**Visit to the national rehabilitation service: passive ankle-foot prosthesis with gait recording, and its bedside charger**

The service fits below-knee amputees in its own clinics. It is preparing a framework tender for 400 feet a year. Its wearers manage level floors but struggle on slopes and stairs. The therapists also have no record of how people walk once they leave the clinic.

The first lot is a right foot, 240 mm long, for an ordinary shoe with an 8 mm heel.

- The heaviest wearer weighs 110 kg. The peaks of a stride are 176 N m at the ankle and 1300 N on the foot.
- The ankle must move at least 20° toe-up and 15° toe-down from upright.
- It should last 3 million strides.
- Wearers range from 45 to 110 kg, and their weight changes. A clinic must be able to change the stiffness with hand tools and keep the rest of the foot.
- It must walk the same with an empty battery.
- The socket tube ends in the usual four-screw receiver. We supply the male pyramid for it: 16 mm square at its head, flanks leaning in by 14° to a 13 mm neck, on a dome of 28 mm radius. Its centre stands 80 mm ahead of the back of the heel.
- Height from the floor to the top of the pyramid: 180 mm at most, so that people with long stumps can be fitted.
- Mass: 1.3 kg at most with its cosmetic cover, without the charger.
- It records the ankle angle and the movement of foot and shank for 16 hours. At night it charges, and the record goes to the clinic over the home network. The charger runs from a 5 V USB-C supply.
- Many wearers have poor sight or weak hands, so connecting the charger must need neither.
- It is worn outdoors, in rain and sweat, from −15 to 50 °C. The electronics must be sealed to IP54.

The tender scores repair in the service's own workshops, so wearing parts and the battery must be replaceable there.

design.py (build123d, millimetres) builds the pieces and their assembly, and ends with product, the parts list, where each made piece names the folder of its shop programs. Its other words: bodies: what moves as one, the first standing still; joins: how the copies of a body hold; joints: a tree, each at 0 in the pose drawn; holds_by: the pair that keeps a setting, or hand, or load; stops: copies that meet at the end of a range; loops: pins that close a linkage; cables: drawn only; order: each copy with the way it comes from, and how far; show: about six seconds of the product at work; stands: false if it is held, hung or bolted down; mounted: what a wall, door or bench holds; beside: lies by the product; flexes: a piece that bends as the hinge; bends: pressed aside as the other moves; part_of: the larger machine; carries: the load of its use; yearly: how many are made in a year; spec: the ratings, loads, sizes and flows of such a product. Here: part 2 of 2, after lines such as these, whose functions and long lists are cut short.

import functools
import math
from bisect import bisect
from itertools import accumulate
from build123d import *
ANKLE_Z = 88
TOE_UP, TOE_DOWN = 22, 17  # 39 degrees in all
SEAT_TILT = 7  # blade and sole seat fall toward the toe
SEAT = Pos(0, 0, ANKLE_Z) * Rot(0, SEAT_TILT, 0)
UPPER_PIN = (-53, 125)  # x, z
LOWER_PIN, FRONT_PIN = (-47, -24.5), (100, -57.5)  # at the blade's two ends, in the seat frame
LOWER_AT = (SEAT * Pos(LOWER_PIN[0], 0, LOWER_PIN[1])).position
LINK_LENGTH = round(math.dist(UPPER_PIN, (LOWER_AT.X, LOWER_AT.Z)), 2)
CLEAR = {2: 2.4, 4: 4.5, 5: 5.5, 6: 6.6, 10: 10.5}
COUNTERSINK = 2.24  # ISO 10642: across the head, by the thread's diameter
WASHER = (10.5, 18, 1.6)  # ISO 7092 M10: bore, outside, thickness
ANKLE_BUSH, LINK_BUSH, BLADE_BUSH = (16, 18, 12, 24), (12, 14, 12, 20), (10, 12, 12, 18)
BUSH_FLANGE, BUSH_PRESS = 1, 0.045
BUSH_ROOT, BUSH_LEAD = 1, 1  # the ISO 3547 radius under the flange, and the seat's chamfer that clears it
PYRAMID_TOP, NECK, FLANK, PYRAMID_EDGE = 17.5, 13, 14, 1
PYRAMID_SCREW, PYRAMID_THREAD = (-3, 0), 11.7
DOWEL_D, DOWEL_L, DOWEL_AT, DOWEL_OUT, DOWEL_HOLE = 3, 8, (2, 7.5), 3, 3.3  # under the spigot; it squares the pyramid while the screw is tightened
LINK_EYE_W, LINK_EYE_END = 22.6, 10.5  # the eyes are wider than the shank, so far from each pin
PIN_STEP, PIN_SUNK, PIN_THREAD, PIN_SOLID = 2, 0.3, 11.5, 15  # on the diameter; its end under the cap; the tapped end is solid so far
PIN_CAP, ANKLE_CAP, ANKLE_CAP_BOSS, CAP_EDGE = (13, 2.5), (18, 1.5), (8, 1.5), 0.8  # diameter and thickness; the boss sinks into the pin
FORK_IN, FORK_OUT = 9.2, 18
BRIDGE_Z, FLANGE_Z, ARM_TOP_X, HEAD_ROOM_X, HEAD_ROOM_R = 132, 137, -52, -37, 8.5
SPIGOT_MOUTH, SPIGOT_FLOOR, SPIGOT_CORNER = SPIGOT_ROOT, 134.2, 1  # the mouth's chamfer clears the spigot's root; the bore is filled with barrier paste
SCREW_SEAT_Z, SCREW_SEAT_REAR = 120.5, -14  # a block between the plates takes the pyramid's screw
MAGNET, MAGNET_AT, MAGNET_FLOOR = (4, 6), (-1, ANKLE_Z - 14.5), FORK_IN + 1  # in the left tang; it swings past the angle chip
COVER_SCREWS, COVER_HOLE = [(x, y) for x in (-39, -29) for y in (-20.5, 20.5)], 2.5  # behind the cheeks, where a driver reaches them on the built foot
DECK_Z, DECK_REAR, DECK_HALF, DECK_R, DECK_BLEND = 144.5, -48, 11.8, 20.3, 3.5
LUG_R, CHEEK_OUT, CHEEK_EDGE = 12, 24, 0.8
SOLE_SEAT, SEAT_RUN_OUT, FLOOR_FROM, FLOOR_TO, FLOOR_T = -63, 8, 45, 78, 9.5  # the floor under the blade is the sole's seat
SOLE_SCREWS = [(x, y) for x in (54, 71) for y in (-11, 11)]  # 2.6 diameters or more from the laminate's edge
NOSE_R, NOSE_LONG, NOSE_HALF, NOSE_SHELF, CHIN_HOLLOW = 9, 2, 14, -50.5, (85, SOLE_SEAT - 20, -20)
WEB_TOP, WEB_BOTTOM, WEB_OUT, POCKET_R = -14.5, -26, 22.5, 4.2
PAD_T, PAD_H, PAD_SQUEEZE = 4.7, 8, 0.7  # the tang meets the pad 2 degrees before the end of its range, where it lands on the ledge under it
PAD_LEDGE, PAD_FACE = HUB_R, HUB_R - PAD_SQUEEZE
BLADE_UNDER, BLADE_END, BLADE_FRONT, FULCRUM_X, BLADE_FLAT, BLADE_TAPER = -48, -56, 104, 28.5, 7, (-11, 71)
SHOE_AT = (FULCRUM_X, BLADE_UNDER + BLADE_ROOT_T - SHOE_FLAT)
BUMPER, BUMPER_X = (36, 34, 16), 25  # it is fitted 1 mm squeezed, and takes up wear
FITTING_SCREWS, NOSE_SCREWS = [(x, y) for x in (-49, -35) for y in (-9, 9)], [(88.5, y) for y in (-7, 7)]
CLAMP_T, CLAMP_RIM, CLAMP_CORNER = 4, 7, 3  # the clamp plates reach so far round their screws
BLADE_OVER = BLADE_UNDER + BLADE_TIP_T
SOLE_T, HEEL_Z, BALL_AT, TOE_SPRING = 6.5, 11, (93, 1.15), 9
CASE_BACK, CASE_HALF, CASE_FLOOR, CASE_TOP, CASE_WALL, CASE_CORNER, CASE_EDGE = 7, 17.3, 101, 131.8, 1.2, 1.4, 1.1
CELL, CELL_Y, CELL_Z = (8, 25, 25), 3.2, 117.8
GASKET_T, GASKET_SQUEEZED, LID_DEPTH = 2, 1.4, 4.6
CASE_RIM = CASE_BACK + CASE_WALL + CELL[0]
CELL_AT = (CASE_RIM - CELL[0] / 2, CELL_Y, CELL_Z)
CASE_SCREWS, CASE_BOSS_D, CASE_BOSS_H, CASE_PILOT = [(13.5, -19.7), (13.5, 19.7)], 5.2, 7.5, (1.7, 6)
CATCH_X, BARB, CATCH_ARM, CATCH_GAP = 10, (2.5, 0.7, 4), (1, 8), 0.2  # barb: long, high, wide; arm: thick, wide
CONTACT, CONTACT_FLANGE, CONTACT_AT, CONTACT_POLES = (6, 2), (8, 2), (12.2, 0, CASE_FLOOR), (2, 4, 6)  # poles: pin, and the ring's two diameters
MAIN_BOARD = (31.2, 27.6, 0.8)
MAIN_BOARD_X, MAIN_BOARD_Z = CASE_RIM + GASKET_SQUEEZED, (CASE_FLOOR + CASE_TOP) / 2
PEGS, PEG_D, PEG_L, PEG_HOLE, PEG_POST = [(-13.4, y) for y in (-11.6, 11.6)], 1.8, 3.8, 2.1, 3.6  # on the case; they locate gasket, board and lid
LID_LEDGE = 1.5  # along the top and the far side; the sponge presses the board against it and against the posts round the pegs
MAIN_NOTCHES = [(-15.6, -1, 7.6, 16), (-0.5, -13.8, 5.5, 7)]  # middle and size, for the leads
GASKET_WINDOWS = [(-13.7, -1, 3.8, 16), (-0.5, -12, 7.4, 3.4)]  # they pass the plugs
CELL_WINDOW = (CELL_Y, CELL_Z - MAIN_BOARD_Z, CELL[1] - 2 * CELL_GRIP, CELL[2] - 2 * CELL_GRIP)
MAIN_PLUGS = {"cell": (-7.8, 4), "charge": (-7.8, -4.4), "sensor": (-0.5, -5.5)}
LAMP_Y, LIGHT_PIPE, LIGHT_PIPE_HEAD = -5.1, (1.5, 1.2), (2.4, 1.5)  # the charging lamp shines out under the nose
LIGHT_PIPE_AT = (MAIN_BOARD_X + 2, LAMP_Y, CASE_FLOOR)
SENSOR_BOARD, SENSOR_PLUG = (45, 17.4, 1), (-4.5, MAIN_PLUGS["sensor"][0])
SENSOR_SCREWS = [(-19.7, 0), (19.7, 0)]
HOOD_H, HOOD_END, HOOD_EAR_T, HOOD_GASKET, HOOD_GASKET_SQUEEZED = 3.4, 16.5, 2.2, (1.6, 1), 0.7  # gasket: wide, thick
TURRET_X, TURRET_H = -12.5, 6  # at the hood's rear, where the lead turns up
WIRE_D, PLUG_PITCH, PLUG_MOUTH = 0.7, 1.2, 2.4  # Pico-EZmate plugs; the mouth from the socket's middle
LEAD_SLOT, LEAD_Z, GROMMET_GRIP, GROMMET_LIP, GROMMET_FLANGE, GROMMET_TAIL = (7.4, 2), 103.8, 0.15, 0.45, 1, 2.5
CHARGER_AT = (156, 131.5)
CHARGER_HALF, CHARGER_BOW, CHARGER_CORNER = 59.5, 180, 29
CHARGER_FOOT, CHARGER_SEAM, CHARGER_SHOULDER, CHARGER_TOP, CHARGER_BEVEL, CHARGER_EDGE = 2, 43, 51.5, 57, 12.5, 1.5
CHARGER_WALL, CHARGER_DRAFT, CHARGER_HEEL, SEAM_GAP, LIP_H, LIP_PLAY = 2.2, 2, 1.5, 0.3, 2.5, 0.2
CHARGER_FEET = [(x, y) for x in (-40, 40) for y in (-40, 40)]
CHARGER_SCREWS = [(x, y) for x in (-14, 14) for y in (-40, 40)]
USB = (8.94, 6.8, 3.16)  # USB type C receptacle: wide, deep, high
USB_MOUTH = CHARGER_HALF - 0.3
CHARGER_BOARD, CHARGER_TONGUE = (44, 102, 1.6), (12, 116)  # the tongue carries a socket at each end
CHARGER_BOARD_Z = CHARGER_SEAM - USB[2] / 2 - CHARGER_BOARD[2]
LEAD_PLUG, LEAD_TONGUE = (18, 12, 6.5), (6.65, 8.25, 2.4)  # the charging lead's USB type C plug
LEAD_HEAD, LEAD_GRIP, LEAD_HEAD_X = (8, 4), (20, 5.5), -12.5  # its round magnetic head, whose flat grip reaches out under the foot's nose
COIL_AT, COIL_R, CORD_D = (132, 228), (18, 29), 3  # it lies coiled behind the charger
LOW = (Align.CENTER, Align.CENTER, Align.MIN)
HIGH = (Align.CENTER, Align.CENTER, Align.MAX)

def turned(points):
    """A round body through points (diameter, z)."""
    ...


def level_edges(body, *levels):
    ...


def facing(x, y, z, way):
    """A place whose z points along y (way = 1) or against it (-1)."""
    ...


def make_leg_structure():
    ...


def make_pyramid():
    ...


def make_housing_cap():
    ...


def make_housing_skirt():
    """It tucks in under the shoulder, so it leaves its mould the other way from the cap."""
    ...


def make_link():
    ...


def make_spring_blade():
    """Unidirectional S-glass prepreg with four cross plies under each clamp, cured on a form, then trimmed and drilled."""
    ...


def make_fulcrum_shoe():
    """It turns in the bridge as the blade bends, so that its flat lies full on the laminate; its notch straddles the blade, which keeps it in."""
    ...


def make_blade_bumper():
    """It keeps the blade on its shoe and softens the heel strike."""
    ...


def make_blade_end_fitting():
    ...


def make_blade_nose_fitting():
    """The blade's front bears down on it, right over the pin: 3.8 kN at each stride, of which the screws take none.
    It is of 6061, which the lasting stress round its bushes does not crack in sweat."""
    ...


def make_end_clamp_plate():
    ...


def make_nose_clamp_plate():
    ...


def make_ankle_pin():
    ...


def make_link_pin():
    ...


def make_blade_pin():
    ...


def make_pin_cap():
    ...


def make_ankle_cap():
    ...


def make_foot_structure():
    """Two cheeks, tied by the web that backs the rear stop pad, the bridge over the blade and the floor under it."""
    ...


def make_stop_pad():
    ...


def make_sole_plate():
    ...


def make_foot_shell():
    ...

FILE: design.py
# ---------------------------------------------------------------- electronics

def case_face(x):
    """A plane across the case, through its middle."""
    return Plane.YZ.offset(x).shift_origin((x, 0, MAIN_BOARD_Z))


def case_outline(inset=0.0):
    with BuildSketch() as outline:
        RectangleRounded(2 * (CASE_HALF - inset), CASE_TOP - CASE_FLOOR - 2 * inset, CASE_CORNER - inset)
    return outline.sketch


def peg_posts(start, end):
    """The two corners of case or lid, filled round the pegs."""
    with BuildPart() as posts:
        with BuildSketch(case_face(start)):
            with Locations(*[(y - PEG_POST / 2, z + math.copysign(PEG_POST / 2, z)) for y, z in PEGS]):
                RectangleRounded(2 * PEG_POST, 2 * PEG_POST, PEG_POST / 2)
            add(case_outline(CASE_WALL / 2), mode=Mode.INTERSECT)
        extrude(amount=end - start)
    return posts.part


def case_entry():
    """Where the sensor lead enters the case: on its outer face, with z pointing out."""
    return Plane((CASE_BACK, SENSOR_PLUG[1], LEAD_Z), (0, 1, 0), (-1, 0, 0))


def hood_entry():
    return Plane((TURRET_X, SENSOR_PLUG[1], TURRET_H), (0, 1, 0), (0, 0, 1))


def lead_slot(grow=0.0):
    with BuildSketch() as slot:
        SlotOverall(*(side + 2 * grow for side in LEAD_SLOT))
    return slot.sketch


def make_electronics_case():
    back, floor = CASE_BACK + CASE_WALL, CASE_FLOOR + CASE_WALL
    long, high, wide = BARB
    with BuildPart() as case:
        extrude(case_face(CASE_BACK) * case_outline(), CASE_RIM - CASE_BACK)
        chamfer(case.edges().group_by(Axis.X)[0], CASE_EDGE)
        with BuildSketch(Plane.XY.offset(BRIDGE_Z)):
            with Locations((CASE_SCREWS[0][0], 0)):
                SlotCenterToCenter(2 * CASE_SCREWS[1][1], CASE_BOSS_D, rotation=90)
        extrude(amount=-CASE_BOSS_H)
        with Locations(*[(x, y, BRIDGE_Z) for x, y in CASE_SCREWS]):
            Hole(CASE_PILOT[0] / 2, CASE_PILOT[1])
        with BuildSketch(Plane.XY.offset(MAIN_BOARD_Z)):
            Polygon((CATCH_X, -CASE_HALF - high), (CATCH_X + long, -CASE_HALF), (CATCH_X + long, CASE_HALF), (CATCH_X, CASE_HALF + high), align=None)
        extrude(amount=wide / 2, both=True)
        extrude(case_face(back) * case_outline(CASE_WALL), CELL[0], mode=Mode.SUBTRACT)
        with Locations(*[(back + 1.5, y, floor) for y in (-7.5, 10)]):  # the cell stands on two ribs
            Box(3, 1.2, CELL_Z - CELL[2] / 2 - floor, align=LOW)
        with Locations((back + 1.5, CELL_Y - CELL[1] / 2 - 0.7, floor)):  # and beside a third
            Box(3, 1, CASE_TOP - CASE_WALL - floor, align=LOW)
        add(peg_posts(back, CASE_RIM))
        for y, z in PEGS:
            add(case_face(CASE_RIM).location * Pos(y, z) * turned([(PEG_D, 0), (PEG_D, PEG_L - 0.6), (PEG_D - 0.6, PEG_L)]))
        with Locations(CONTACT_AT):
            Cylinder(CONTACT[0] / 2 + 0.1, CASE_WALL, align=LOW, mode=Mode.SUBTRACT)
        extrude(case_entry() * lead_slot(), -CASE_WALL, mode=Mode.SUBTRACT)
    return case.part


def make_case_lid():
    """Its two arms snap over the barbs of the case, and are spread by hand to change the cell."""
    front, (thick, wide) = MAIN_BOARD_X + LID_DEPTH, CATCH_ARM
    inner, root, board = CASE_HALF + CATCH_GAP, MAIN_BOARD_X + 2.5, MAIN_BOARD_X + MAIN_BOARD[2]
    with BuildPart() as lid:
        extrude(case_face(MAIN_BOARD_X) * case_outline(), LID_DEPTH)
        chamfer(lid.edges().group_by(Axis.X)[-1], CASE_EDGE)
        with BuildSketch(Plane.XY.offset(MAIN_BOARD_Z)):
            with Locations((root, 0)):
                Rectangle(root - CATCH_X + 2, 2 * (inner + thick), align=(Align.MAX, Align.CENTER))
            with Locations((MAIN_BOARD_X, 0)):
                Rectangle(20, 2 * inner, align=(Align.MAX, Align.CENTER), mode=Mode.SUBTRACT)
        extrude(amount=wide / 2, both=True)
        with Locations((CATCH_X + BARB[0] / 2 + CATCH_GAP, 0, MAIN_BOARD_Z)):
            Box(BARB[0] + 2 * CATCH_GAP, 50, BARB[2] + 3 * CATCH_GAP, mode=Mode.SUBTRACT)
        extrude(case_face(MAIN_BOARD_X) * case_outline(CASE_WALL), LID_DEPTH - CASE_WALL, mode=Mode.SUBTRACT)
        with BuildSketch(case_face(board)):
            add(case_outline(CASE_WALL))
            with Locations((-LID_LEDGE, -LID_LEDGE)):
                add(case_outline(CASE_WALL), mode=Mode.SUBTRACT)
        extrude(amount=front - CASE_WALL - board)
        add(peg_posts(board, front - CASE_WALL))
        with BuildSketch(case_face(board)):
            with Locations(*PEGS):
                Circle(PEG_HOLE / 2 + 0.1)
        extrude(amount=CASE_RIM + PEG_L + 0.5 - board, mode=Mode.SUBTRACT)
        with Locations(LIGHT_PIPE_AT):
            Cylinder(LIGHT_PIPE[0] / 2 + 0.1, CASE_WALL, align=LOW, mode=Mode.SUBTRACT)
    return lid.part


def gasket_outline():
    with BuildSketch() as gasket:
        add(case_outline())
        for x, y, wide, high in [*GASKET_WINDOWS, CELL_WINDOW]:
            with Locations((x, y)):
                RectangleRounded(wide, high, 1, mode=Mode.SUBTRACT)
        with Locations(*PEGS):
            Circle(PEG_HOLE / 2, mode=Mode.SUBTRACT)
    return gasket.sketch


def make_case_gasket():
    """Closed-cell sponge. Its rim seals the lid; it holds cell and board apart, and the cell swells into its window."""
    with BuildPart() as gasket:
        extrude(gasket_outline(), GASKET_T)
    return gasket.part


def main_board_outline():
    with BuildSketch() as board:
        Rectangle(*MAIN_BOARD[:2])
        for x, y, wide, high in MAIN_NOTCHES:
            with Locations((x, y)):
                RectangleRounded(wide, high, 1, mode=Mode.SUBTRACT)
        with Locations(*PEGS):
            Circle(PEG_HOLE / 2, mode=Mode.SUBTRACT)
    return board.sketch


def make_main_board():
    with BuildPart() as board:
        extrude(main_board_outline(), MAIN_BOARD[2])
    return board.part


def screwed_board_outline(size, holes, d):
    with BuildSketch() as board:
        RectangleRounded(*size[:2], 2)
        with Locations(*holes):
            Circle(d / 2, mode=Mode.SUBTRACT)
    return board.sketch


def make_sensor_board():
    with BuildPart() as board:
        extrude(screwed_board_outline(SENSOR_BOARD, SENSOR_SCREWS, 2.2), SENSOR_BOARD[2])
    return board.part


def make_sensor_hood():
    """Its ears land on the board, and so set the squeeze of the gasket under its rim."""
    wide, rim, turret = SENSOR_BOARD[1], HOOD_GASKET_SQUEEZED, 2 * (HOOD_END + TURRET_X)
    with BuildPart() as hood:
        extrude(screwed_board_outline(SENSOR_BOARD, SENSOR_SCREWS, CLEAR[2]), HOOD_EAR_T)
        for wall, mode in ((0, Mode.ADD), (CASE_WALL, Mode.SUBTRACT)):
            Box(2 * (HOOD_END - wall), wide - 2 * wall, HOOD_H - wall, align=LOW, mode=mode)
            with Locations((TURRET_X, 0, 0)):
                Box(turret - 2 * wall, wide - 2 * wall, TURRET_H - wall, align=LOW, mode=mode)
        Box(2 * HOOD_END + 0.4, wide, rim, align=LOW, mode=Mode.SUBTRACT)
        extrude(hood_entry() * lead_slot(), -CASE_WALL, mode=Mode.SUBTRACT)
    return hood.part


def hood_gasket_outline():
    with BuildSketch() as gasket:
        Rectangle(2 * HOOD_END, SENSOR_BOARD[1])
        RectangleRounded(2 * (HOOD_END - HOOD_GASKET[0]), SENSOR_BOARD[1] - 2 * HOOD_GASKET[0], 0.5, mode=Mode.SUBTRACT)
    return gasket.sketch


def make_hood_gasket():
    """Closed-cell sponge, self-adhesive on the board's side."""
    with BuildPart() as gasket:
        extrude(hood_gasket_outline(), HOOD_GASKET[1])
    return gasket.part


# ---------------------------------------------------------------- charger

def charger_outline(z, inset=0.0):
    """The bowed square at height z; its draft runs both ways from the seam."""
    inset += abs(z - CHARGER_SEAM) * math.tan(math.radians(CHARGER_DRAFT))
    centre = CHARGER_BOW - CHARGER_HALF
    corner = (math.sqrt(2 * (CHARGER_BOW - CHARGER_CORNER) ** 2 - centre ** 2) - centre) / 2
    blend = Vector(corner, corner) + Vector(corner + centre, corner).normalized() * (CHARGER_CORNER - inset)
    tip = Vector(corner, corner) + Vector(1, 1).normalized() * (CHARGER_CORNER - inset)
    quarter = [Edge.make_three_point_arc((blend.X, -blend.Y), (CHARGER_HALF - inset, 0), blend), Edge.make_three_point_arc(blend, tip, (blend.Y, blend.X))]
    return Pos(0, 0, z) * Face(Wire([edge.rotate(Axis.Z, 90 * k) for k in range(4) for edge in quarter]))


def charger_body(*levels):
    return Solid.make_loft([charger_outline(*level).outer_wire() for level in levels], ruled=True)


def charger_wells():
    """Under each screw, the well in which its head sits."""
    return [Pos(x, y, 0) * turned([(7.8, CHARGER_FOOT - 1), (6.4, CHARGER_BOARD_Z - 2)]) for x, y in CHARGER_SCREWS]


def charger_ports():
    """Openings for the two sockets."""
    with BuildPart() as ports:
        with BuildSketch(Plane.XZ):
            with Locations((0, CHARGER_SEAM)):
                SlotOverall(USB[0] + 0.8, USB[2] + 0.6)
        extrude(amount=CHARGER_HALF + 1, both=True)
    return ports.part


@functools.cache
def charger_base_skin():
    return charger_body((CHARGER_FOOT, CHARGER_HEEL), (CHARGER_FOOT + CHARGER_HEEL, 0), (CHARGER_SEAM - SEAM_GAP / 2, 0))


@functools.cache
def charger_lid_skin():
    lid = charger_body((CHARGER_SEAM + SEAM_GAP / 2, 0), (CHARGER_SHOULDER, 0), (CHARGER_TOP, CHARGER_BEVEL))
    return lid.fillet(CHARGER_EDGE, level_edges(lid, CHARGER_SHOULDER, CHARGER_TOP))


def make_charger_base():
    rim, floor, lip = CHARGER_SEAM - SEAM_GAP / 2, CHARGER_FOOT + CHARGER_WALL, CHARGER_SEAM + LIP_H
    with BuildPart() as base:
        add(charger_base_skin())
        add(charger_body((rim, CHARGER_WALL / 2 + LIP_PLAY), (lip, CHARGER_WALL / 2 + LIP_PLAY)))
        add(charger_body((floor, CHARGER_WALL + 0.6), (floor + 0.6, CHARGER_WALL), (rim, CHARGER_WALL), (lip + 0.1, CHARGER_WALL - 0.15)), mode=Mode.SUBTRACT)
        with Locations(*CHARGER_SCREWS):
            add(turned([(11.2, floor), (9.8, CHARGER_BOARD_Z)]))
            Hole(1.7)
        add(charger_wells(), mode=Mode.SUBTRACT)
        add(charger_ports(), mode=Mode.SUBTRACT)
        with Locations((0, 0, rim)):  # the lip stops beside the sockets
            Box(USB[0] + 8, 130, 5, align=LOW, mode=Mode.SUBTRACT)
        with BuildSketch(Plane.XY.offset(CHARGER_BOARD_Z - 0.1)):  # the wall is thinned for the board's tongue
            RectangleRounded(CHARGER_TONGUE[0] + 0.6, CHARGER_TONGUE[1] + 0.4, 1)
        extrude(amount=5, taper=-1, mode=Mode.SUBTRACT)
    return base.part


def make_charger_lid():
    rim, board, ceiling = CHARGER_SEAM + SEAM_GAP / 2, CHARGER_BOARD_Z + CHARGER_BOARD[2], CHARGER_TOP - CHARGER_WALL
    rabbet, shoulder = CHARGER_SEAM + LIP_H + 0.3, CHARGER_SHOULDER - 1.2
    room = charger_body((rim, CHARGER_WALL), (shoulder, CHARGER_WALL), (ceiling, CHARGER_BEVEL + 0.5))
    with BuildPart() as lid:
        add(charger_lid_skin())
        add(room.fillet(CHARGER_EDGE, level_edges(room, shoulder, ceiling)), mode=Mode.SUBTRACT)
        add(charger_body((rim, CHARGER_WALL / 2), (rabbet, CHARGER_WALL / 2)), mode=Mode.SUBTRACT)
        with Locations(*CHARGER_SCREWS):
            add(turned([(5.8, board), (6.2, ceiling)]))
            add(turned([(2.35, board), (2.15, ceiling - 0.5)]), mode=Mode.SUBTRACT)
        add(charger_ports(), mode=Mode.SUBTRACT)
    return lid.part


def charger_board_outline():
    with BuildSketch() as board:
        RectangleRounded(*CHARGER_BOARD[:2], 2)
        Rectangle(*CHARGER_TONGUE)
        fillet(board.vertices().filter_by(lambda v: abs(v.X) < USB[0]), 1)
        with Locations(*CHARGER_SCREWS):
            Circle(1.6, mode=Mode.SUBTRACT)
    return board.sketch


def make_charger_board():
    with BuildPart() as board:
        extrude(charger_board_outline(), CHARGER_BOARD[2])
    return board.part


# ---------------------------------------------------------------- bought parts

def make_screw(d, length, head, key, seat=0.0):
    """head: its outline (diameter, z) from the bearing face up; key: across the socket's flats."""
    with BuildPart() as screw:
        add(turned([(0.8 * d, -length), (d, 0.1 * d - length), (d, seat), *head]))
        with BuildSketch(Plane.XY.offset(head[-1][1])):
            RegularPolygon(key / 2, 6, major_radius=False)
        extrude(amount=-0.55 * (head[-1][1] - seat), mode=Mode.SUBTRACT)
    return screw.part


def make_cap_screw(d, length):
    head, key = {2: (3.8, 1.5), 10: (16, 8)}[d]
    return make_screw(d, length, [(head, 0), (head, 0.9 * d), (0.9 * head, d)], key)


def make_flanged_screw(d, length):
    head, high, key, flange = {6: (10.5, 3.3, 4, 13.6)}[d]
    rim = [(flange, 0), (flange, 0.36 * high), (0.93 * head, 0.36 * high)]
    return make_screw(d, length, [*rim, (0.9 * head, 0.45 * high), (0.7 * head, 0.8 * high), (0.48 * head, high)], key)


def make_countersunk_screw(d, length):
    return make_screw(d, length, [(COUNTERSINK * d, 0)], {4: 2.5, 5: 3}[d], -0.62 * d)


def make_tapping_screw(d, length):
    head, high = {2.2: (4.2, 1.8), 2.9: (5.5, 2.4)}[d]
    with BuildPart() as screw:
        add(turned([(0.2 * d, -length), (d, 0.8 * d - length), (d, 0), (head, 0), (head, 0.55 * high), (0.66 * head, high)]))
        with Locations((0, 0, high)):
            for turn in (0, 90):
                Box(0.5 * head, 0.12 * head, high, rotation=(0, 0, turn), mode=Mode.SUBTRACT)
    return screw.part


def make_ring(bore_d, outside, thickness):
    with BuildPart() as ring:
        Cylinder(outside / 2, thickness, align=LOW)
        Hole(bore_d / 2)
    return ring.part


def make_bush(bore_d, outside, length, flange):
    outside, end = outside + BUSH_PRESS, BUSH_FLANGE - length
    with BuildPart() as bush:
        add(turned([(flange, BUSH_FLANGE), (flange, 0), (outside, 0), (outside, end + 0.5), (outside - 0.4, end)]))
        fillet(bush.edges().filter_by(GeomType.CIRCLE).filter_by_position(Axis.Z, -0.01, 0.01).sort_by(SortBy.RADIUS)[0], BUSH_ROOT)
        Hole(bore_d / 2)
    return bush.part


def make_dowel(d, length):
    with BuildPart() as dowel:
        Cylinder(d / 2, length, align=LOW)
        chamfer(dowel.edges().filter_by(GeomType.CIRCLE), d / 10)
    return dowel.part


def make_cell():
    with BuildPart() as cell:
        Box(*CELL)
        fillet(cell.edges().filter_by(Axis.Z), 1.5)
    return cell.part


def make_magnet(d, length):
    with BuildPart() as magnet:
        Cylinder(d / 2, length, align=LOW)
        chamfer(magnet.edges().filter_by(GeomType.CIRCLE), 0.2)
    return magnet.part


def make_lead_grommet():
    with BuildPart() as grommet:
        extrude(lead_slot(GROMMET_GRIP), -CASE_WALL)
        extrude(Pos(0, 0, -CASE_WALL) * lead_slot(GROMMET_LIP), -0.8, taper=35)
        extrude(lead_slot(GROMMET_FLANGE), GROMMET_FLANGE)
        extrude(lead_slot(), GROMMET_TAIL)
        with GridLocations(PLUG_PITCH, 0, 4, 1):
            Hole(WIRE_D / 2)
    return grommet.part


def make_light_pipe():
    with BuildPart() as pipe:
        Cylinder(LIGHT_PIPE[0] / 2, LIGHT_PIPE[1], align=LOW)
        Cylinder(LIGHT_PIPE_HEAD[0] / 2, LIGHT_PIPE_HEAD[1], align=HIGH)
        fillet(pipe.edges().sort_by(Axis.Z)[0], 1)
    return pipe.part


def make_charging_contact():
    pin, inner, outer = CONTACT_POLES
    with BuildPart() as contact:
        Cylinder(CONTACT[0] / 2, CONTACT[1], align=LOW)
        Cylinder(CONTACT_FLANGE[0] / 2, CONTACT_FLANGE[1], align=HIGH)
        with BuildSketch(Plane.XY.offset(-CONTACT_FLANGE[1])):
            Circle(outer / 2)
            Circle(inner / 2, mode=Mode.SUBTRACT)
            Circle(pin / 2)
        extrude(amount=0.3, mode=Mode.SUBTRACT)
    return contact.part


def make_lead_head():
    (d, high), (long, wide) = LEAD_HEAD, LEAD_GRIP
    with BuildPart() as head:
        Cylinder(d / 2, high, align=LOW)
        Box(long, wide, high, align=(Align.MIN, Align.CENTER, Align.MIN))
        with Locations((0, 0, high), (sum(CONTACT_POLES[1:]) / 4, 0, high)):  # one sprung pole for the pin, one for the ring
            Cylinder(0.45, 1, align=LOW)
    return head.part


def make_lead_plug():
    long, wide, high = LEAD_PLUG
    with BuildPart() as plug:
        with BuildSketch(Plane.YZ.shift_origin((0, 0, high / 2))):
            RectangleRounded(wide, high, 2)
        extrude(amount=long)
        with BuildSketch(Plane.YZ.offset(long).shift_origin((long, 0, high / 2))):
            SlotOverall(*LEAD_TONGUE[1:])
        extrude(amount=LEAD_TONGUE[0])
    return plug.part


def make_usb_socket():
    wide, deep, high = USB
    with BuildPart() as socket:
        with BuildSketch(Plane.XZ):
            SlotOverall(wide, high)
        extrude(amount=-deep)
        with BuildSketch(Plane.XZ):
            SlotOverall(wide - 0.6, high - 0.6)
            Rectangle(6.7, 0.7, mode=Mode.SUBTRACT)
        extrude(amount=1.5 - deep, mode=Mode.SUBTRACT)
    return socket.part


def make_rubber_foot():
    with BuildPart() as foot:
        Cone(4.2, 5, CHARGER_FOOT, align=HIGH)
    return foot.part


def on_seat(x, y, z):
    """A point of the seat frame, in the product's."""
    return [round(v, 3) for v in (SEAT * Pos(x, y, z)).position]

def link_pose(ankle):
    """Turn of the link on the leg, and of the blade about its fulcrum, at an ankle angle."""
    root = Vector(on_seat(SHOE_AT[0], 0, SHOE_AT[1]))
    pivot, upper = Vector(0, 0, ANKLE_Z), Vector(UPPER_PIN[0], 0, UPPER_PIN[1])
    top = pivot + (upper - pivot).rotate(Axis.Y, ankle)
    bend = 0.0
    for _ in range(30):
        tip = root + (LOWER_AT - root).rotate(Axis.Y, bend)
        bend += ((top - tip).length - (upper - LOWER_AT).length) / 2
    lean = lambda v: math.degrees(math.atan2(v.X, v.Z))
    return round(lean(top - tip) - lean(upper - LOWER_AT) - ankle, 2), round(bend, 2)


if __name__ == "__main__":
    down = Rot(180, 0, 0)
    link = Pos(UPPER_PIN[0], 0, UPPER_PIN[1]) * Rot(0, math.degrees(math.atan2(UPPER_PIN[0] - LOWER_AT.X, UPPER_PIN[1] - LOWER_AT.Z)), 0)
    pins = [UPPER_PIN, (LOWER_AT.X, LOWER_AT.Z)]
    capped = [*(facing(x, FORK_OUT, z, 1) for x, z in pins), SEAT * facing(FRONT_PIN[0], CHEEK_OUT, FRONT_PIN[1], 1)]
    charger = Pos(*CHARGER_AT, 0)
    under_blade, over_blade = SEAT * Pos(0, 0, BLADE_UNDER) * down, SEAT * Pos(0, 0, BLADE_OVER)
    hood = SEAT * Pos(0, 0, WEB_TOP + SENSOR_BOARD[2])
    stop_pad, link_pin, pin_cap, grommet = make_stop_pad(), make_link_pin(), make_pin_cap(), make_lead_grommet()
    ankle_bush, link_bush, blade_bush = make_bush(*ANKLE_BUSH), make_bush(*LINK_BUSH), make_bush(*BLADE_BUSH)
    pin_screw, fitting_screw = make_countersunk_screw(4, 12), make_countersunk_screw(5, 16)
    hood_screw, sole_screw = make_cap_screw(2, 8), make_flanged_screw(6, 16)
    cover_screw, charger_screw = make_tapping_screw(2.2, 9.5), make_tapping_screw(2.9, 13)
    usb_socket, rubber_foot = make_usb_socket(), make_rubber_foot()
    assembly = Compound(children=[
        Pos(0, 0, 0) * make_foot_shell(),  # Foot shell-1
        Pos(0, 0, 0) * make_sole_plate(),  # Sole plate-1
        SEAT * make_foot_structure(),  # Foot structure-1
        *[SEAT * Pos(x, y, SOLE_SEAT - SOLE_T) * down * sole_screw for x, y in SOLE_SCREWS],  # Sole screw with thread lock
        SEAT * Pos(0, 0, BLADE_UNDER) * make_spring_blade(),  # Spring blade-1
        SEAT * facing(SHOE_AT[0], 0, SHOE_AT[1], 1) * make_fulcrum_shoe(),  # Fulcrum shoe-1
        SEAT * Pos(BUMPER_X, 0, BLADE_UNDER - BUMPER[2]) * make_blade_bumper(),  # Blade bumper-1
        SEAT * make_blade_end_fitting(),  # Blade end fitting-1
        SEAT * make_blade_nose_fitting(),  # Blade nose fitting-1
        under_blade * make_end_clamp_plate(),  # End clamp plate-1
        over_blade * make_nose_clamp_plate(),  # Nose clamp plate-1
        *[face * Pos(x, y, CLAMP_T) * fitting_screw for face, screws in ((under_blade, FITTING_SCREWS), (over_blade, NOSE_SCREWS)) for x, y in screws],  # Fitting screw with thread lock
        *[SEAT * facing(FRONT_PIN[0], side * NOSE_HALF, FRONT_PIN[1], side) * blade_bush for side in (-1, 1)],  # Blade bush
        SEAT * facing(FRONT_PIN[0], CHEEK_OUT - PIN_SUNK, FRONT_PIN[1], 1) * make_blade_pin(),  # Blade pin-1
        SEAT * facing(FRONT_PIN[0], CHEEK_OUT + PIN_CAP[1], FRONT_PIN[1], 1) * pin_screw,  # Blade pin screw with thread lock-1
        *[SEAT * Rot(0, 0, turn) * Pos(PAD_FACE, 0, WEB_TOP - PAD_H) * stop_pad for turn in (180, 0)],  # Stop pad
        SEAT * Pos(0, 0, WEB_TOP) * make_sensor_board(),  # Sensor board-1
        hood * make_hood_gasket(),  # Hood gasket-1
        hood * make_sensor_hood(),  # Sensor hood-1
        *[hood * Pos(x, y, HOOD_EAR_T) * hood_screw for x, y in SENSOR_SCREWS],  # Hood screw with thread lock
        *[entry * grommet for entry in (hood * hood_entry().location, case_entry().location)],  # Lead grommet
        facing(0, CHEEK_OUT - PIN_SUNK, ANKLE_Z, 1) * make_ankle_pin(),  # Ankle pin-1
        facing(0, CHEEK_OUT + ANKLE_CAP[1], ANKLE_Z, 1) * make_ankle_cap(),  # Ankle cap-1
        facing(0, CHEEK_OUT + ANKLE_CAP[1], ANKLE_Z, 1) * pin_screw,  # Ankle screw with thread lock-1
        Pos(0, 0, 0) * make_leg_structure(),  # Leg structure-1
        *[facing(0, side * FORK_OUT, ANKLE_Z, side) * ankle_bush for side in (-1, 1)],  # Ankle bush
        facing(MAGNET_AT[0], MAGNET_FLOOR, MAGNET_AT[1], 1) * make_magnet(*MAGNET),  # Encoder magnet-1
        Pos(0, 0, DECK_Z) * make_pyramid(),  # Pyramid-1
        Pos(*DOWEL_AT, SPIGOT_FLOOR + DOWEL_OUT - DOWEL_L) * make_dowel(DOWEL_D, DOWEL_L),  # Pyramid dowel-1
        Pos(*PYRAMID_SCREW, SCREW_SEAT_Z) * down * make_ring(*WASHER),  # Pyramid washer-1
        Pos(*PYRAMID_SCREW, SCREW_SEAT_Z - WASHER[2]) * down * make_cap_screw(10, 25),  # Pyramid screw with thread lock-1
        link * make_link(),  # Link-1
        *[link * facing(0, side * LINK_EYE_W / 2, z, side) * link_bush for z in (0, -LINK_LENGTH) for side in (-1, 1)],  # Link bush
        *[facing(x, FORK_OUT - PIN_SUNK, z, 1) * link_pin for x, z in pins],  # Link pin
        *[place * Pos(0, 0, PIN_CAP[1]) * pin_cap for place in capped],  # Pin cap
        *[facing(x, FORK_OUT + PIN_CAP[1], z, 1) * pin_screw for x, z in pins],  # Link screw with thread lock
        Pos(0, 0, 0) * make_electronics_case(),  # Electronics case-1
        case_face(CASE_RIM).location * make_case_gasket(),  # Case gasket-1
        Pos(0, 0, 0) * make_case_lid(),  # Case lid-1
        Pos(*LIGHT_PIPE_AT) * make_light_pipe(),  # Light pipe-1
        *[Pos(x, y, FLANGE_Z) * cover_screw for x, y in CASE_SCREWS],  # Case screw
        Pos(*CELL_AT) * make_cell(),  # Battery-1
        Pos(*CONTACT_AT) * make_charging_contact(),  # Charging contact-1
        case_face(MAIN_BOARD_X).location * make_main_board(),  # Main board-1
        Pos(0, 0, 0) * make_housing_cap(),  # Housing cap-1
        Pos(0, 0, 0) * make_housing_skirt(),  # Housing skirt-1
        *[Pos(x, y, BRIDGE_Z) * down * cover_screw for x, y in COVER_SCREWS],  # Cover screw
        charger * make_charger_base(),  # Charger base-1
        charger * make_charger_lid(),  # Charger lid-1
        charger * Pos(0, 0, CHARGER_BOARD_Z) * make_charger_board(),  # Charger board-1
        *[charger * Rot(0, 0, turn) * Pos(0, -USB_MOUTH, CHARGER_SEAM) * usb_socket for turn in (0, 180)],  # USB-C socket
        *[charger * Pos(x, y, CHARGER_BOARD_Z - 2) * down * charger_screw for x, y in CHARGER_SCREWS],  # Charger screw
        *[charger * Pos(x, y, CHARGER_FOOT) * rubber_foot for x, y in CHARGER_FEET],  # Charger foot
        Pos(*COIL_AT) * Pos(COIL_R[1], 0) * Rot(0, 0, -90) * make_lead_plug(),  # Lead plug-1
        Pos(*COIL_AT) * Pos(LEAD_HEAD_X, 0) * make_lead_head(),  # Lead head-1
    ])


def copies(name, count):
    return [f"{name}-{k + 1}" for k in range(count)]


def put(names, way=None, travel=20):
    names = [names] if isinstance(names, str) else names
    return {"put": names, "from": way, "travel": travel} if way else {"put": names}


def plug_at(name):
    """The mouth of a plug on the main board."""
    return [PLUG_X, MAIN_PLUGS[name][0] - PLUG_MOUTH, MAIN_BOARD_Z + MAIN_PLUGS[name][1]]


def lead(colours, across, through):
    """Wires side by side at the plugs' pitch."""
    shifts = [Vector(across) * PLUG_PITCH * (k - (len(colours) - 1) / 2) for k in range(len(colours))]
    return [{"d": WIRE_D, "finish": f"{colour} plastic", "through": [[body, [round(v, 2) for v in Vector(at) + shift], way] for body, at, way in through]}
            for colour, shift in zip(colours, shifts)]


def coil():
    """The charging lead's way, from its head round and round to its plug."""
    angles = range(90, 1080, 45)
    turns = [(COIL_R[0] + (COIL_R[1] - COIL_R[0]) * k / len(angles), math.radians(angle)) for k, angle in enumerate(angles)]
    return [["foot", [COIL_AT[0] + LEAD_HEAD_X + LEAD_GRIP[0], COIL_AT[1], LEAD_HEAD[1] / 2], FORWARD],
            *(["foot", [round(COIL_AT[0] + r * math.cos(a), 1), round(COIL_AT[1] - r * math.sin(a), 1), CORD_D / 2],
               [round(-math.sin(a), 2), round(-math.cos(a), 2), 0]] for r, a in turns),
            ["foot", [COIL_AT[0] + COIL_R[1], COIL_AT[1], LEAD_PLUG[2] / 2], RIGHT]]


UP, DOWN, LEFT, RIGHT, FORWARD = [0, 0, 1], [0, 0, -1], [0, 1, 0], [0, -1, 0], [1, 0, 0]
SEAT_UP = [round(math.sin(math.radians(SEAT_TILT)), 5), 0, round(math.cos(math.radians(SEAT_TILT)), 5)]
SEAT_DOWN, SEAT_BACK, SEAT_FORWARD = [-v for v in SEAT_UP], [-SEAT_UP[2], 0, SEAT_UP[0]], [SEAT_UP[2], 0, -SEAT_UP[0]]
(LINK_UP, BLADE_UP), (LINK_DOWN, BLADE_DOWN) = link_pose(TOE_UP), link_pose(-TOE_DOWN)
PLUG_X, HOOD_Z, SENSOR_LEAD_Y = MAIN_BOARD_X + MAIN_BOARD[2] + 1, WEB_TOP + SENSOR_BOARD[2], SENSOR_PLUG[1]
CHARCOAL, STAINLESS = "#333335 plastic", {"material": "stainless steel 316", "finish": "stainless steel"}  # machine screws are A4-80

product = {
    "name": "Passive ankle-foot prosthesis with gait sensors and charger",
    "yearly": 400,
    "part_of": "leg prosthesis",
    "stands": False,  # its heel is raised for the shoe that holds it
    "mounted": ["Foot shell-1"],  # it is worn, not bolted down
    "beside": ["Charger base-1", "Charger lid-1", "Charger board-1", *copies("USB-C socket", 2), *copies("Charger screw", 4), *copies("Charger foot", 4),
               "Lead plug-1", "Lead head-1"],
    "pieces": {
        "Foot shell": {"folder": "foot_shell", "material": "TPU", "finish": CHARCOAL},
        "Sole plate": {"bought": "sole plate of carbon fibre and epoxy, 70 GPa lengthwise, cured on a form, trimmed and drilled to drawing",
                       "finish": "black plastic", "grams": 86},
        "Foot structure": {"folder": "foot_structure", "material": "aluminium 7075-T6", "finish": "#2c2c2e anodised aluminium"},
        "Spring blade": {"bought": "category 7 blade of unidirectional S-glass and epoxy, 47 GPa, cured on a form, trimmed and drilled to drawing",
                         "finish": "black plastic", "grams": 78},
        "Fulcrum shoe": {"folder": "fulcrum_shoe", "material": "acetal (POM)", "finish": "black plastic"},
        "Blade bumper": {"folder": "blade_bumper", "material": "foam", "finish": "black rubber"},
        "Blade end fitting": {"folder": "blade_end_fitting", "material": "aluminium 7075-T6", "finish": "#2c2c2e anodised aluminium"},
        "Blade nose fitting": {"folder": "blade_nose_fitting", "material": "aluminium 6061-T6", "finish": "#2c2c2e anodised aluminium"},
        "End clamp plate": {"folder": "end_clamp_plate", "material": "aluminium 7075-T6", "finish": "#2c2c2e anodised aluminium"},
        "Nose clamp plate": {"folder": "nose_clamp_plate", "material": "aluminium 7075-T6", "finish": "#2c2c2e anodised aluminium"},
        "Blade pin": {"folder": "blade_pin", "material": "stainless steel 420"},
        "Stop pad": {"folder": "stop_pad", "material": "rubber NBR", "finish": "black rubber"},
        "Sensor board": {"folder": "sensor_board", "material": "FR4"},
        "Sensor hood": {"folder": "sensor_hood", "material": "PA12", "finish": "black plastic"},
        "Hood gasket": {"folder": "hood_gasket", "material": "foam", "finish": "black rubber"},
        "Ankle pin": {"folder": "ankle_pin", "material": "stainless steel 420"},
        "Ankle cap": {"folder": "ankle_cap", "material": "stainless steel 303"},
        "Pin cap": {"folder": "pin_cap", "material": "stainless steel 303"},
        "Leg structure": {"folder": "leg_structure", "material": "aluminium 7075-T6", "finish": "#55555a anodised aluminium"},
        "Pyramid": {"folder": "pyramid", "material": "stainless steel 420", "finish": "#8a8a8e stainless steel"},
        "Link": {"folder": "link", "material": "aluminium 7075-T6", "finish": "#303032 anodised aluminium"},
        "Link pin": {"folder": "link_pin", "material": "stainless steel 420"},
        "Electronics case": {"folder": "electronics_case", "material": "PA12", "finish": "black plastic"},
        "Case lid": {"folder": "case_lid", "material": "PA12", "finish": "black plastic"},
        "Case gasket": {"folder": "case_gasket", "material": "foam", "finish": "black rubber"},
        "Main board": {"folder": "main_board", "material": "FR4"},
        "Housing cap": {"folder": "housing_cap", "material": "ABS", "finish": "#47474a plastic"},
        "Housing skirt": {"folder": "housing_skirt", "material": "ABS", "finish": CHARCOAL},
        "Charger base": {"folder": "charger_base", "material": "ABS", "finish": CHARCOAL},
        "Charger lid": {"folder": "charger_lid", "material": "ABS", "finish": CHARCOAL},
        "Charger board": {"folder": "charger_board", "material": "FR4"},
        "Sole screw with thread lock": {"bought": "flanged button head screw M6 x 16, ISO 7380-2", **STAINLESS,
                                        "threads": [{"male": True, "d": 6, "pitch": 1, "from": [0, 0, 0], "to": [0, 0, -16]}]},
        "Fitting screw with thread lock": {"bought": "ISO10642 M5x16", **STAINLESS},
        "Hood screw with thread lock": {"bought": "ISO4762 M2x8", **STAINLESS},
        "Ankle screw with thread lock": {"bought": "ISO10642 M4x12", **STAINLESS},
        "Link screw with thread lock": {"bought": "ISO10642 M4x12", **STAINLESS},
        "Blade pin screw with thread lock": {"bought": "ISO10642 M4x12", **STAINLESS},
        "Pyramid screw with thread lock": {"bought": "ISO4762 M10x25", "material": "bolt steel 23MnB4", "finish": "zinc steel"},  # class 10.9, zinc flake
        "Pyramid washer": {"bought": "hardened washer 10.5 x 18 x 1.6, ISO 7092, 300 HV, zinc flake", "material": "steel C45", "finish": "zinc steel"},
        "Pyramid dowel": {"bought": "ISO2338 3x8", **STAINLESS},
        "Case screw": {"bought": "TAPPING 2.2x9.5", **STAINLESS},
        "Cover screw": {"bought": "TAPPING 2.2x9.5", **STAINLESS},
        "Charger screw": {"bought": "TAPPING 2.9x13", **STAINLESS},
        "Charger foot": {"bought": "FOOT 10x2"},
        "Ankle bush": {"bought": "flanged plain bush 16 x 18 x 12, PTFE fabric liner", "material": "stainless steel 304"},
        "Link bush": {"bought": "flanged plain bush 12 x 14 x 12, PTFE fabric liner", "material": "stainless steel 304"},
        "Blade bush": {"bought": "flanged plain bush 10 x 12 x 12, PTFE fabric liner", "material": "stainless steel 304"},
        "Encoder magnet": {"bought": "MAGNET 4x6"},  # NdFeB, magnetised along its axis, and covered by its epoxy
        "Battery": {"bought": "lithium-polymer pouch pack, 8 x 25 x 25 over all, 3.7 V 0.4 Ah, with protection circuit, thermistor and keyed plug",
                    "finish": "#b8bcc0 plastic", "grams": 10},
        "Charging contact": {"bought": "sealed round magnetic charging connector, pin and ring, 5 V 1 A, with lead", "finish": "black plastic", "grams": 0.8},
        "Lead plug": {"bought": "USB type C plug of a magnetic charging lead, 5 V 1 A, 0.45 m", "finish": "black plastic", "grams": 8},
        "Lead head": {"bought": "round head of that magnetic charging lead, 2 sprung poles, 5 V 1 A", "finish": "black plastic", "grams": 1.5},
        "Lead grommet": {"bought": "grommet moulded on a 4-core high-flex lead with a plug at each end", "material": "TPE", "finish": "black rubber"},
        "Light pipe": {"bought": "panel light pipe, 1.5 mm", "material": "PC", "finish": "clear"},
        "USB-C socket": {"bought": "USB type C receptacle, 6 pins, 5 V 3 A", "finish": "stainless steel", "grams": 0.7},
    },
    "bodies": {
        "foot": ["Foot shell-1"],  # with it the nose fitting, which rocks by 3 degrees in a stride
        "leg": ["Leg structure-1", *copies("Ankle bush", 2), "Encoder magnet-1", "Pyramid-1", "Pyramid dowel-1", "Pyramid washer-1",
                "Pyramid screw with thread lock-1", "Link pin-1", "Pin cap-1", "Link screw with thread lock-1", "Electronics case-1", "Case gasket-1",
                "Case lid-1", "Light pipe-1", *copies("Case screw", 2), "Lead grommet-2", "Battery-1", "Charging contact-1", "Main board-1",
                "Housing cap-1", "Housing skirt-1", *copies("Cover screw", 4)],
        "link": ["Link-1", *copies("Link bush", 4)],
        "blade": ["Spring blade-1", "Blade bumper-1", "Fulcrum shoe-1", "Blade end fitting-1", "End clamp plate-1", *copies("Fitting screw with thread lock", 4),
                  "Link pin-2", "Pin cap-2", "Link screw with thread lock-2"],
    },
    "joins": [
        ["Foot shell-1", "Sole plate-1", "snap"],  # stretched over heel and toe
        *[[bush, "Leg structure-1", "press"] for bush in copies("Ankle bush", 2)],
        *[[bush, "Link-1", "press"] for bush in copies("Link bush", 4)],
        *[[bush, "Blade nose fitting-1", "press"] for bush in copies("Blade bush", 2)],
        ["Blade end fitting-1", "Spring blade-1", "glue"],  # epoxy; a spare blade comes with it, and so goes in one way only
        ["Blade bumper-1", "Spring blade-1", "glue"],  # a spare blade comes with it
        ["Encoder magnet-1", "Leg structure-1", "glue"],
        *[[pad, "Foot structure-1", "glue"] for pad in copies("Stop pad", 2)],
        ["Charging contact-1", "Electronics case-1", "glue"],
        ["Light pipe-1", "Case lid-1", "glue"],
        ["Lead grommet-1", "Sensor hood-1", "snap"],
        ["Lead grommet-2", "Electronics case-1", "snap"],
        ["Hood gasket-1", "Sensor board-1", "glue"],  # by its own adhesive; the board's underside is lacquered
        ["Housing skirt-1", "Housing cap-1", "glue"],  # solvent cement
        ["Case lid-1", "Electronics case-1", "snap"],
        *[[socket, "Charger board-1", "solder"] for socket in copies("USB-C socket", 2)],
        *[[foot, "Charger base-1", "glue"] for foot in copies("Charger foot", 4)],
    ],
    "joints": [
        {"name": "ankle", "type": "hinge", "on": "foot", "moves": "leg", "at": [0, 0, ANKLE_Z], "axis": LEFT, "range": [-TOE_DOWN, TOE_UP],
         "holds_by": "load"},  # the wearer turns it, and the blade brings it back
        {"name": "upper link pin", "type": "hinge", "on": "leg", "moves": "link", "at": [UPPER_PIN[0], 0, UPPER_PIN[1]], "axis": LEFT,
         "range": [LINK_UP, LINK_DOWN]},
        {"name": "blade bend", "type": "hinge", "on": "foot", "moves": "blade", "at": on_seat(SHOE_AT[0], 0, SHOE_AT[1]), "axis": LEFT,
         "range": [BLADE_DOWN, BLADE_UP], "flexes": "Spring blade-1"},  # it bends along its whole length
    ],
    "loops": [{"between": ["link", "blade"], "at": on_seat(LOWER_PIN[0], 0, LOWER_PIN[1]), "axis": LEFT}],
    "bends": [["Blade bumper-1", "Sole plate-1"], ["Blade bumper-1", "Foot structure-1"], *[[pad, "Leg structure-1"] for pad in copies("Stop pad", 2)]],
    "stops": [{"joint": "ankle", "at": end, "between": ["Leg structure-1", "Foot structure-1"]} for end in (TOE_UP, -TOE_DOWN)],
    # Supply. Charger: USB-C inlet, 5 V 1.5 A, fused; a 3.3 V 0.5 A regulator for its radio; a fused 5 V 0.5 A outlet at the rear for the
    # magnetic charging lead, whose round head goes in under the housing's nose
    # Foot: contact and lamp, 5 V 0.25 A -> charge circuit, which stops when the cell is hot or cold -> cell, 3.7 V -> 3.3 V regulator, 15 mA.
    # 14 channels: an inertial unit (6) on each of main board and sensor board, the ankle angle beside the magnet, the cell's thermistor.
    # No motor, brake or stop button: the foot walks the same with an empty cell.
    "cables": [
        *lead(["red", "black", "white", "yellow"], LEFT, [  # sensor board to main board: 3.3 V, ground, SDA, SCL; high-flex, flat, slack over the ankle pin
            ("foot", on_seat(SENSOR_PLUG[0] - PLUG_MOUTH, SENSOR_LEAD_Y, HOOD_Z + 1), SEAT_BACK),
            ("foot", on_seat(TURRET_X, SENSOR_LEAD_Y, HOOD_Z + TURRET_H - CASE_WALL - 0.8), SEAT_UP),
            ("foot", on_seat(TURRET_X, SENSOR_LEAD_Y, HOOD_Z + TURRET_H + GROMMET_TAIL), SEAT_UP),
            ("leg", [-19, SENSOR_LEAD_Y, 100], UP),
            ("leg", [-12, SENSOR_LEAD_Y, 106], FORWARD),
            ("leg", [CASE_BACK - GROMMET_TAIL, SENSOR_LEAD_Y, LEAD_Z], FORWARD),
            ("leg", [PLUG_X - 3, SENSOR_LEAD_Y, LEAD_Z], FORWARD),
            ("leg", [PLUG_X, SENSOR_LEAD_Y, MAIN_BOARD_Z + MAIN_PLUGS["sensor"][1] - PLUG_MOUTH], UP)]),
        *lead(["black", "yellow", "red"], UP, [  # cell and its thermistor to main board
            ("leg", [CELL_AT[0] + 1, CELL_Y - CELL[1] / 2, plug_at("cell")[2]], RIGHT),
            ("leg", [CASE_RIM + 0.7, plug_at("cell")[1] - 3.4, plug_at("cell")[2]], FORWARD),
            ("leg", plug_at("cell"), LEFT)]),
        *lead(["black", "red"], [-0.7, 0, 0.7], [  # charging contact to main board
            ("leg", [CONTACT_AT[0] + 0.5, -CONTACT[0] / 2 + 0.2, CASE_FLOOR + CONTACT[1]], [0, -0.95, 0.3]),
            ("leg", [CONTACT_AT[0] + 1, plug_at("charge")[1] - 3, CASE_FLOOR + 6], UP),
            ("leg", [CASE_RIM + 0.7, plug_at("charge")[1] - 3.4, plug_at("charge")[2] - 0.5], FORWARD),
            ("leg", plug_at("charge"), LEFT)]),
        {"d": CORD_D, "finish": "black rubber", "through": coil()},  # two cores, from the charger's outlet to the foot's contact
    ],
    "order": [  # the pins go in with a barrier paste, and the thread lock seals the bare threads; M4 screws take 2.7 N m, M5 5.5 and M6 9
        put("Foot structure-1"),
        put(copies("Stop pad", 2), SEAT_UP, 40),
        put("Fulcrum shoe-1", RIGHT, 55),
        {"group": "nose", "steps": [put("Blade nose fitting-1"), put("Blade bush-1", RIGHT), put("Blade bush-2", LEFT)]},
        put("@nose", SEAT_FORWARD, 35),
        put("Blade pin-1", RIGHT, 55),
        put("Pin cap-3", LEFT),
        put("Blade pin screw with thread lock-1", LEFT),
        {"group": "tendon", "steps": [
            put("Spring blade-1"),
            put("Blade bumper-1", SEAT_DOWN),
            put("Blade end fitting-1", SEAT_UP),
            put("End clamp plate-1", SEAT_DOWN),
            put(copies("Fitting screw with thread lock", 4), SEAT_DOWN)]},
        put("@tendon", SEAT_BACK, 135),
        put("Nose clamp plate-1", SEAT_UP),
        put(copies("Fitting screw with thread lock", 6)[4:], SEAT_UP),
        {"group": "sensor board", "steps": [put("Sensor board-1"), put("Hood gasket-1", SEAT_UP)]},
        put("@sensor board", SEAT_UP, 40),
        {"group": "hood", "steps": [put("Sensor hood-1"), put("Lead grommet-1", SEAT_UP)]},  # the plug goes through the slot first
        put("@hood", SEAT_UP, 40),  # the plug is pressed on while the hood stands beside the board
        put(copies("Hood screw with thread lock", 2), SEAT_UP, 40),
        {"group": "link", "steps": [
            put("Link-1"),
            put(["Link bush-1", "Link bush-3"], RIGHT),
            put(["Link bush-2", "Link bush-4"], LEFT)]},
        {"group": "leg", "steps": [
            put("Leg structure-1"),
            put("Pyramid dowel-1", UP, 30),
            put("Pyramid-1", UP),
            put("Pyramid washer-1", DOWN, 70),
            put("Pyramid screw with thread lock-1", DOWN, 100),  # 50 N m
            put("Ankle bush-1", RIGHT),
            put("Ankle bush-2", LEFT),
            put("Encoder magnet-1", LEFT),
            put("@link", [-1, 0, 0], 40),
            put("Link pin-1", RIGHT, 40),
            put("Pin cap-1", LEFT),
            put("Link screw with thread lock-1", LEFT)]},
        put("@leg", UP, 70),  # its plates straddle the sensor lead
        put("Ankle pin-1", RIGHT, 55),
        put("Ankle cap-1", LEFT),
        put("Ankle screw with thread lock-1", LEFT),
        put("Link pin-2", RIGHT, 40),
        put("Pin cap-2", LEFT),
        put("Link screw with thread lock-2", LEFT),
        {"group": "case", "steps": [
            put("Electronics case-1"),
            put("Charging contact-1", DOWN),
            put("Lead grommet-2", [-1, 0, 0])]},  # snapped in by hand in front of the ankle, behind its plug
        put("@case", FORWARD, 30),
        put(copies("Case screw", 2), UP, 30),
        put("Battery-1", FORWARD),
        put("Case gasket-1", FORWARD),
        put("Main board-1", FORWARD),  # on the pegs; the three plugs come round its edge, and are pressed on from the front
        {"group": "lid", "steps": [put("Case lid-1"), put("Light pipe-1", DOWN)]},
        put("@lid", FORWARD),
        {"group": "cover", "steps": [put("Housing cap-1"), put("Housing skirt-1", DOWN, 30)]},
        put("@cover", UP, 70),
        put(copies("Cover screw", 4), DOWN, 40),
        put("Sole plate-1", SEAT_DOWN),  # it squeezes the bumper by 1 mm
        put(copies("Sole screw with thread lock", 4), SEAT_DOWN),
        {"put": ["Foot shell-1"], "path": [[0, 0, -10], [160, 0, -90]]},
        {"group": "charger", "steps": [
            put("Charger base-1"),
            {"group": "charger board", "steps": [put("Charger board-1"), put(copies("USB-C socket", 2), UP)]},
            put("@charger board", UP),
            put("Charger lid-1", UP),
            put(copies("Charger screw", 4), DOWN, 55),
            put(copies("Charger foot", 4), DOWN)]},
        put("@charger", UP, 70),
        put(["Lead plug-1", "Lead head-1"], UP),
    ],
    "show": [
        *[{"move": {"ankle": angle}, "seconds": seconds} for angle, seconds in
          [(-5, 0.4), (17.5, 0.9), (-2, 0.4), (0, 0.3)] * 2 + [(TOE_UP, 1.2), (0, 0.8)]]],
    "carries": [{"on": ["Pyramid-1"], "newtons": 1300}],  # the stride of a wearer of 110 kg
    "spec": {
        "size": [None, None, DECK_Z + PYRAMID_TOP],
        "grams": 1176,
        "volts": 3.7, "ip": 54, "run_hours": 16,  # of the foot; the charger stays indoors, at 5 V
        "use": "worn, outdoor", "celsius": [-15, 50],
        "loads": [{"joint": "ankle", "newton_metres": 176}],  # the peak of a stride at 110 kg
    },
}
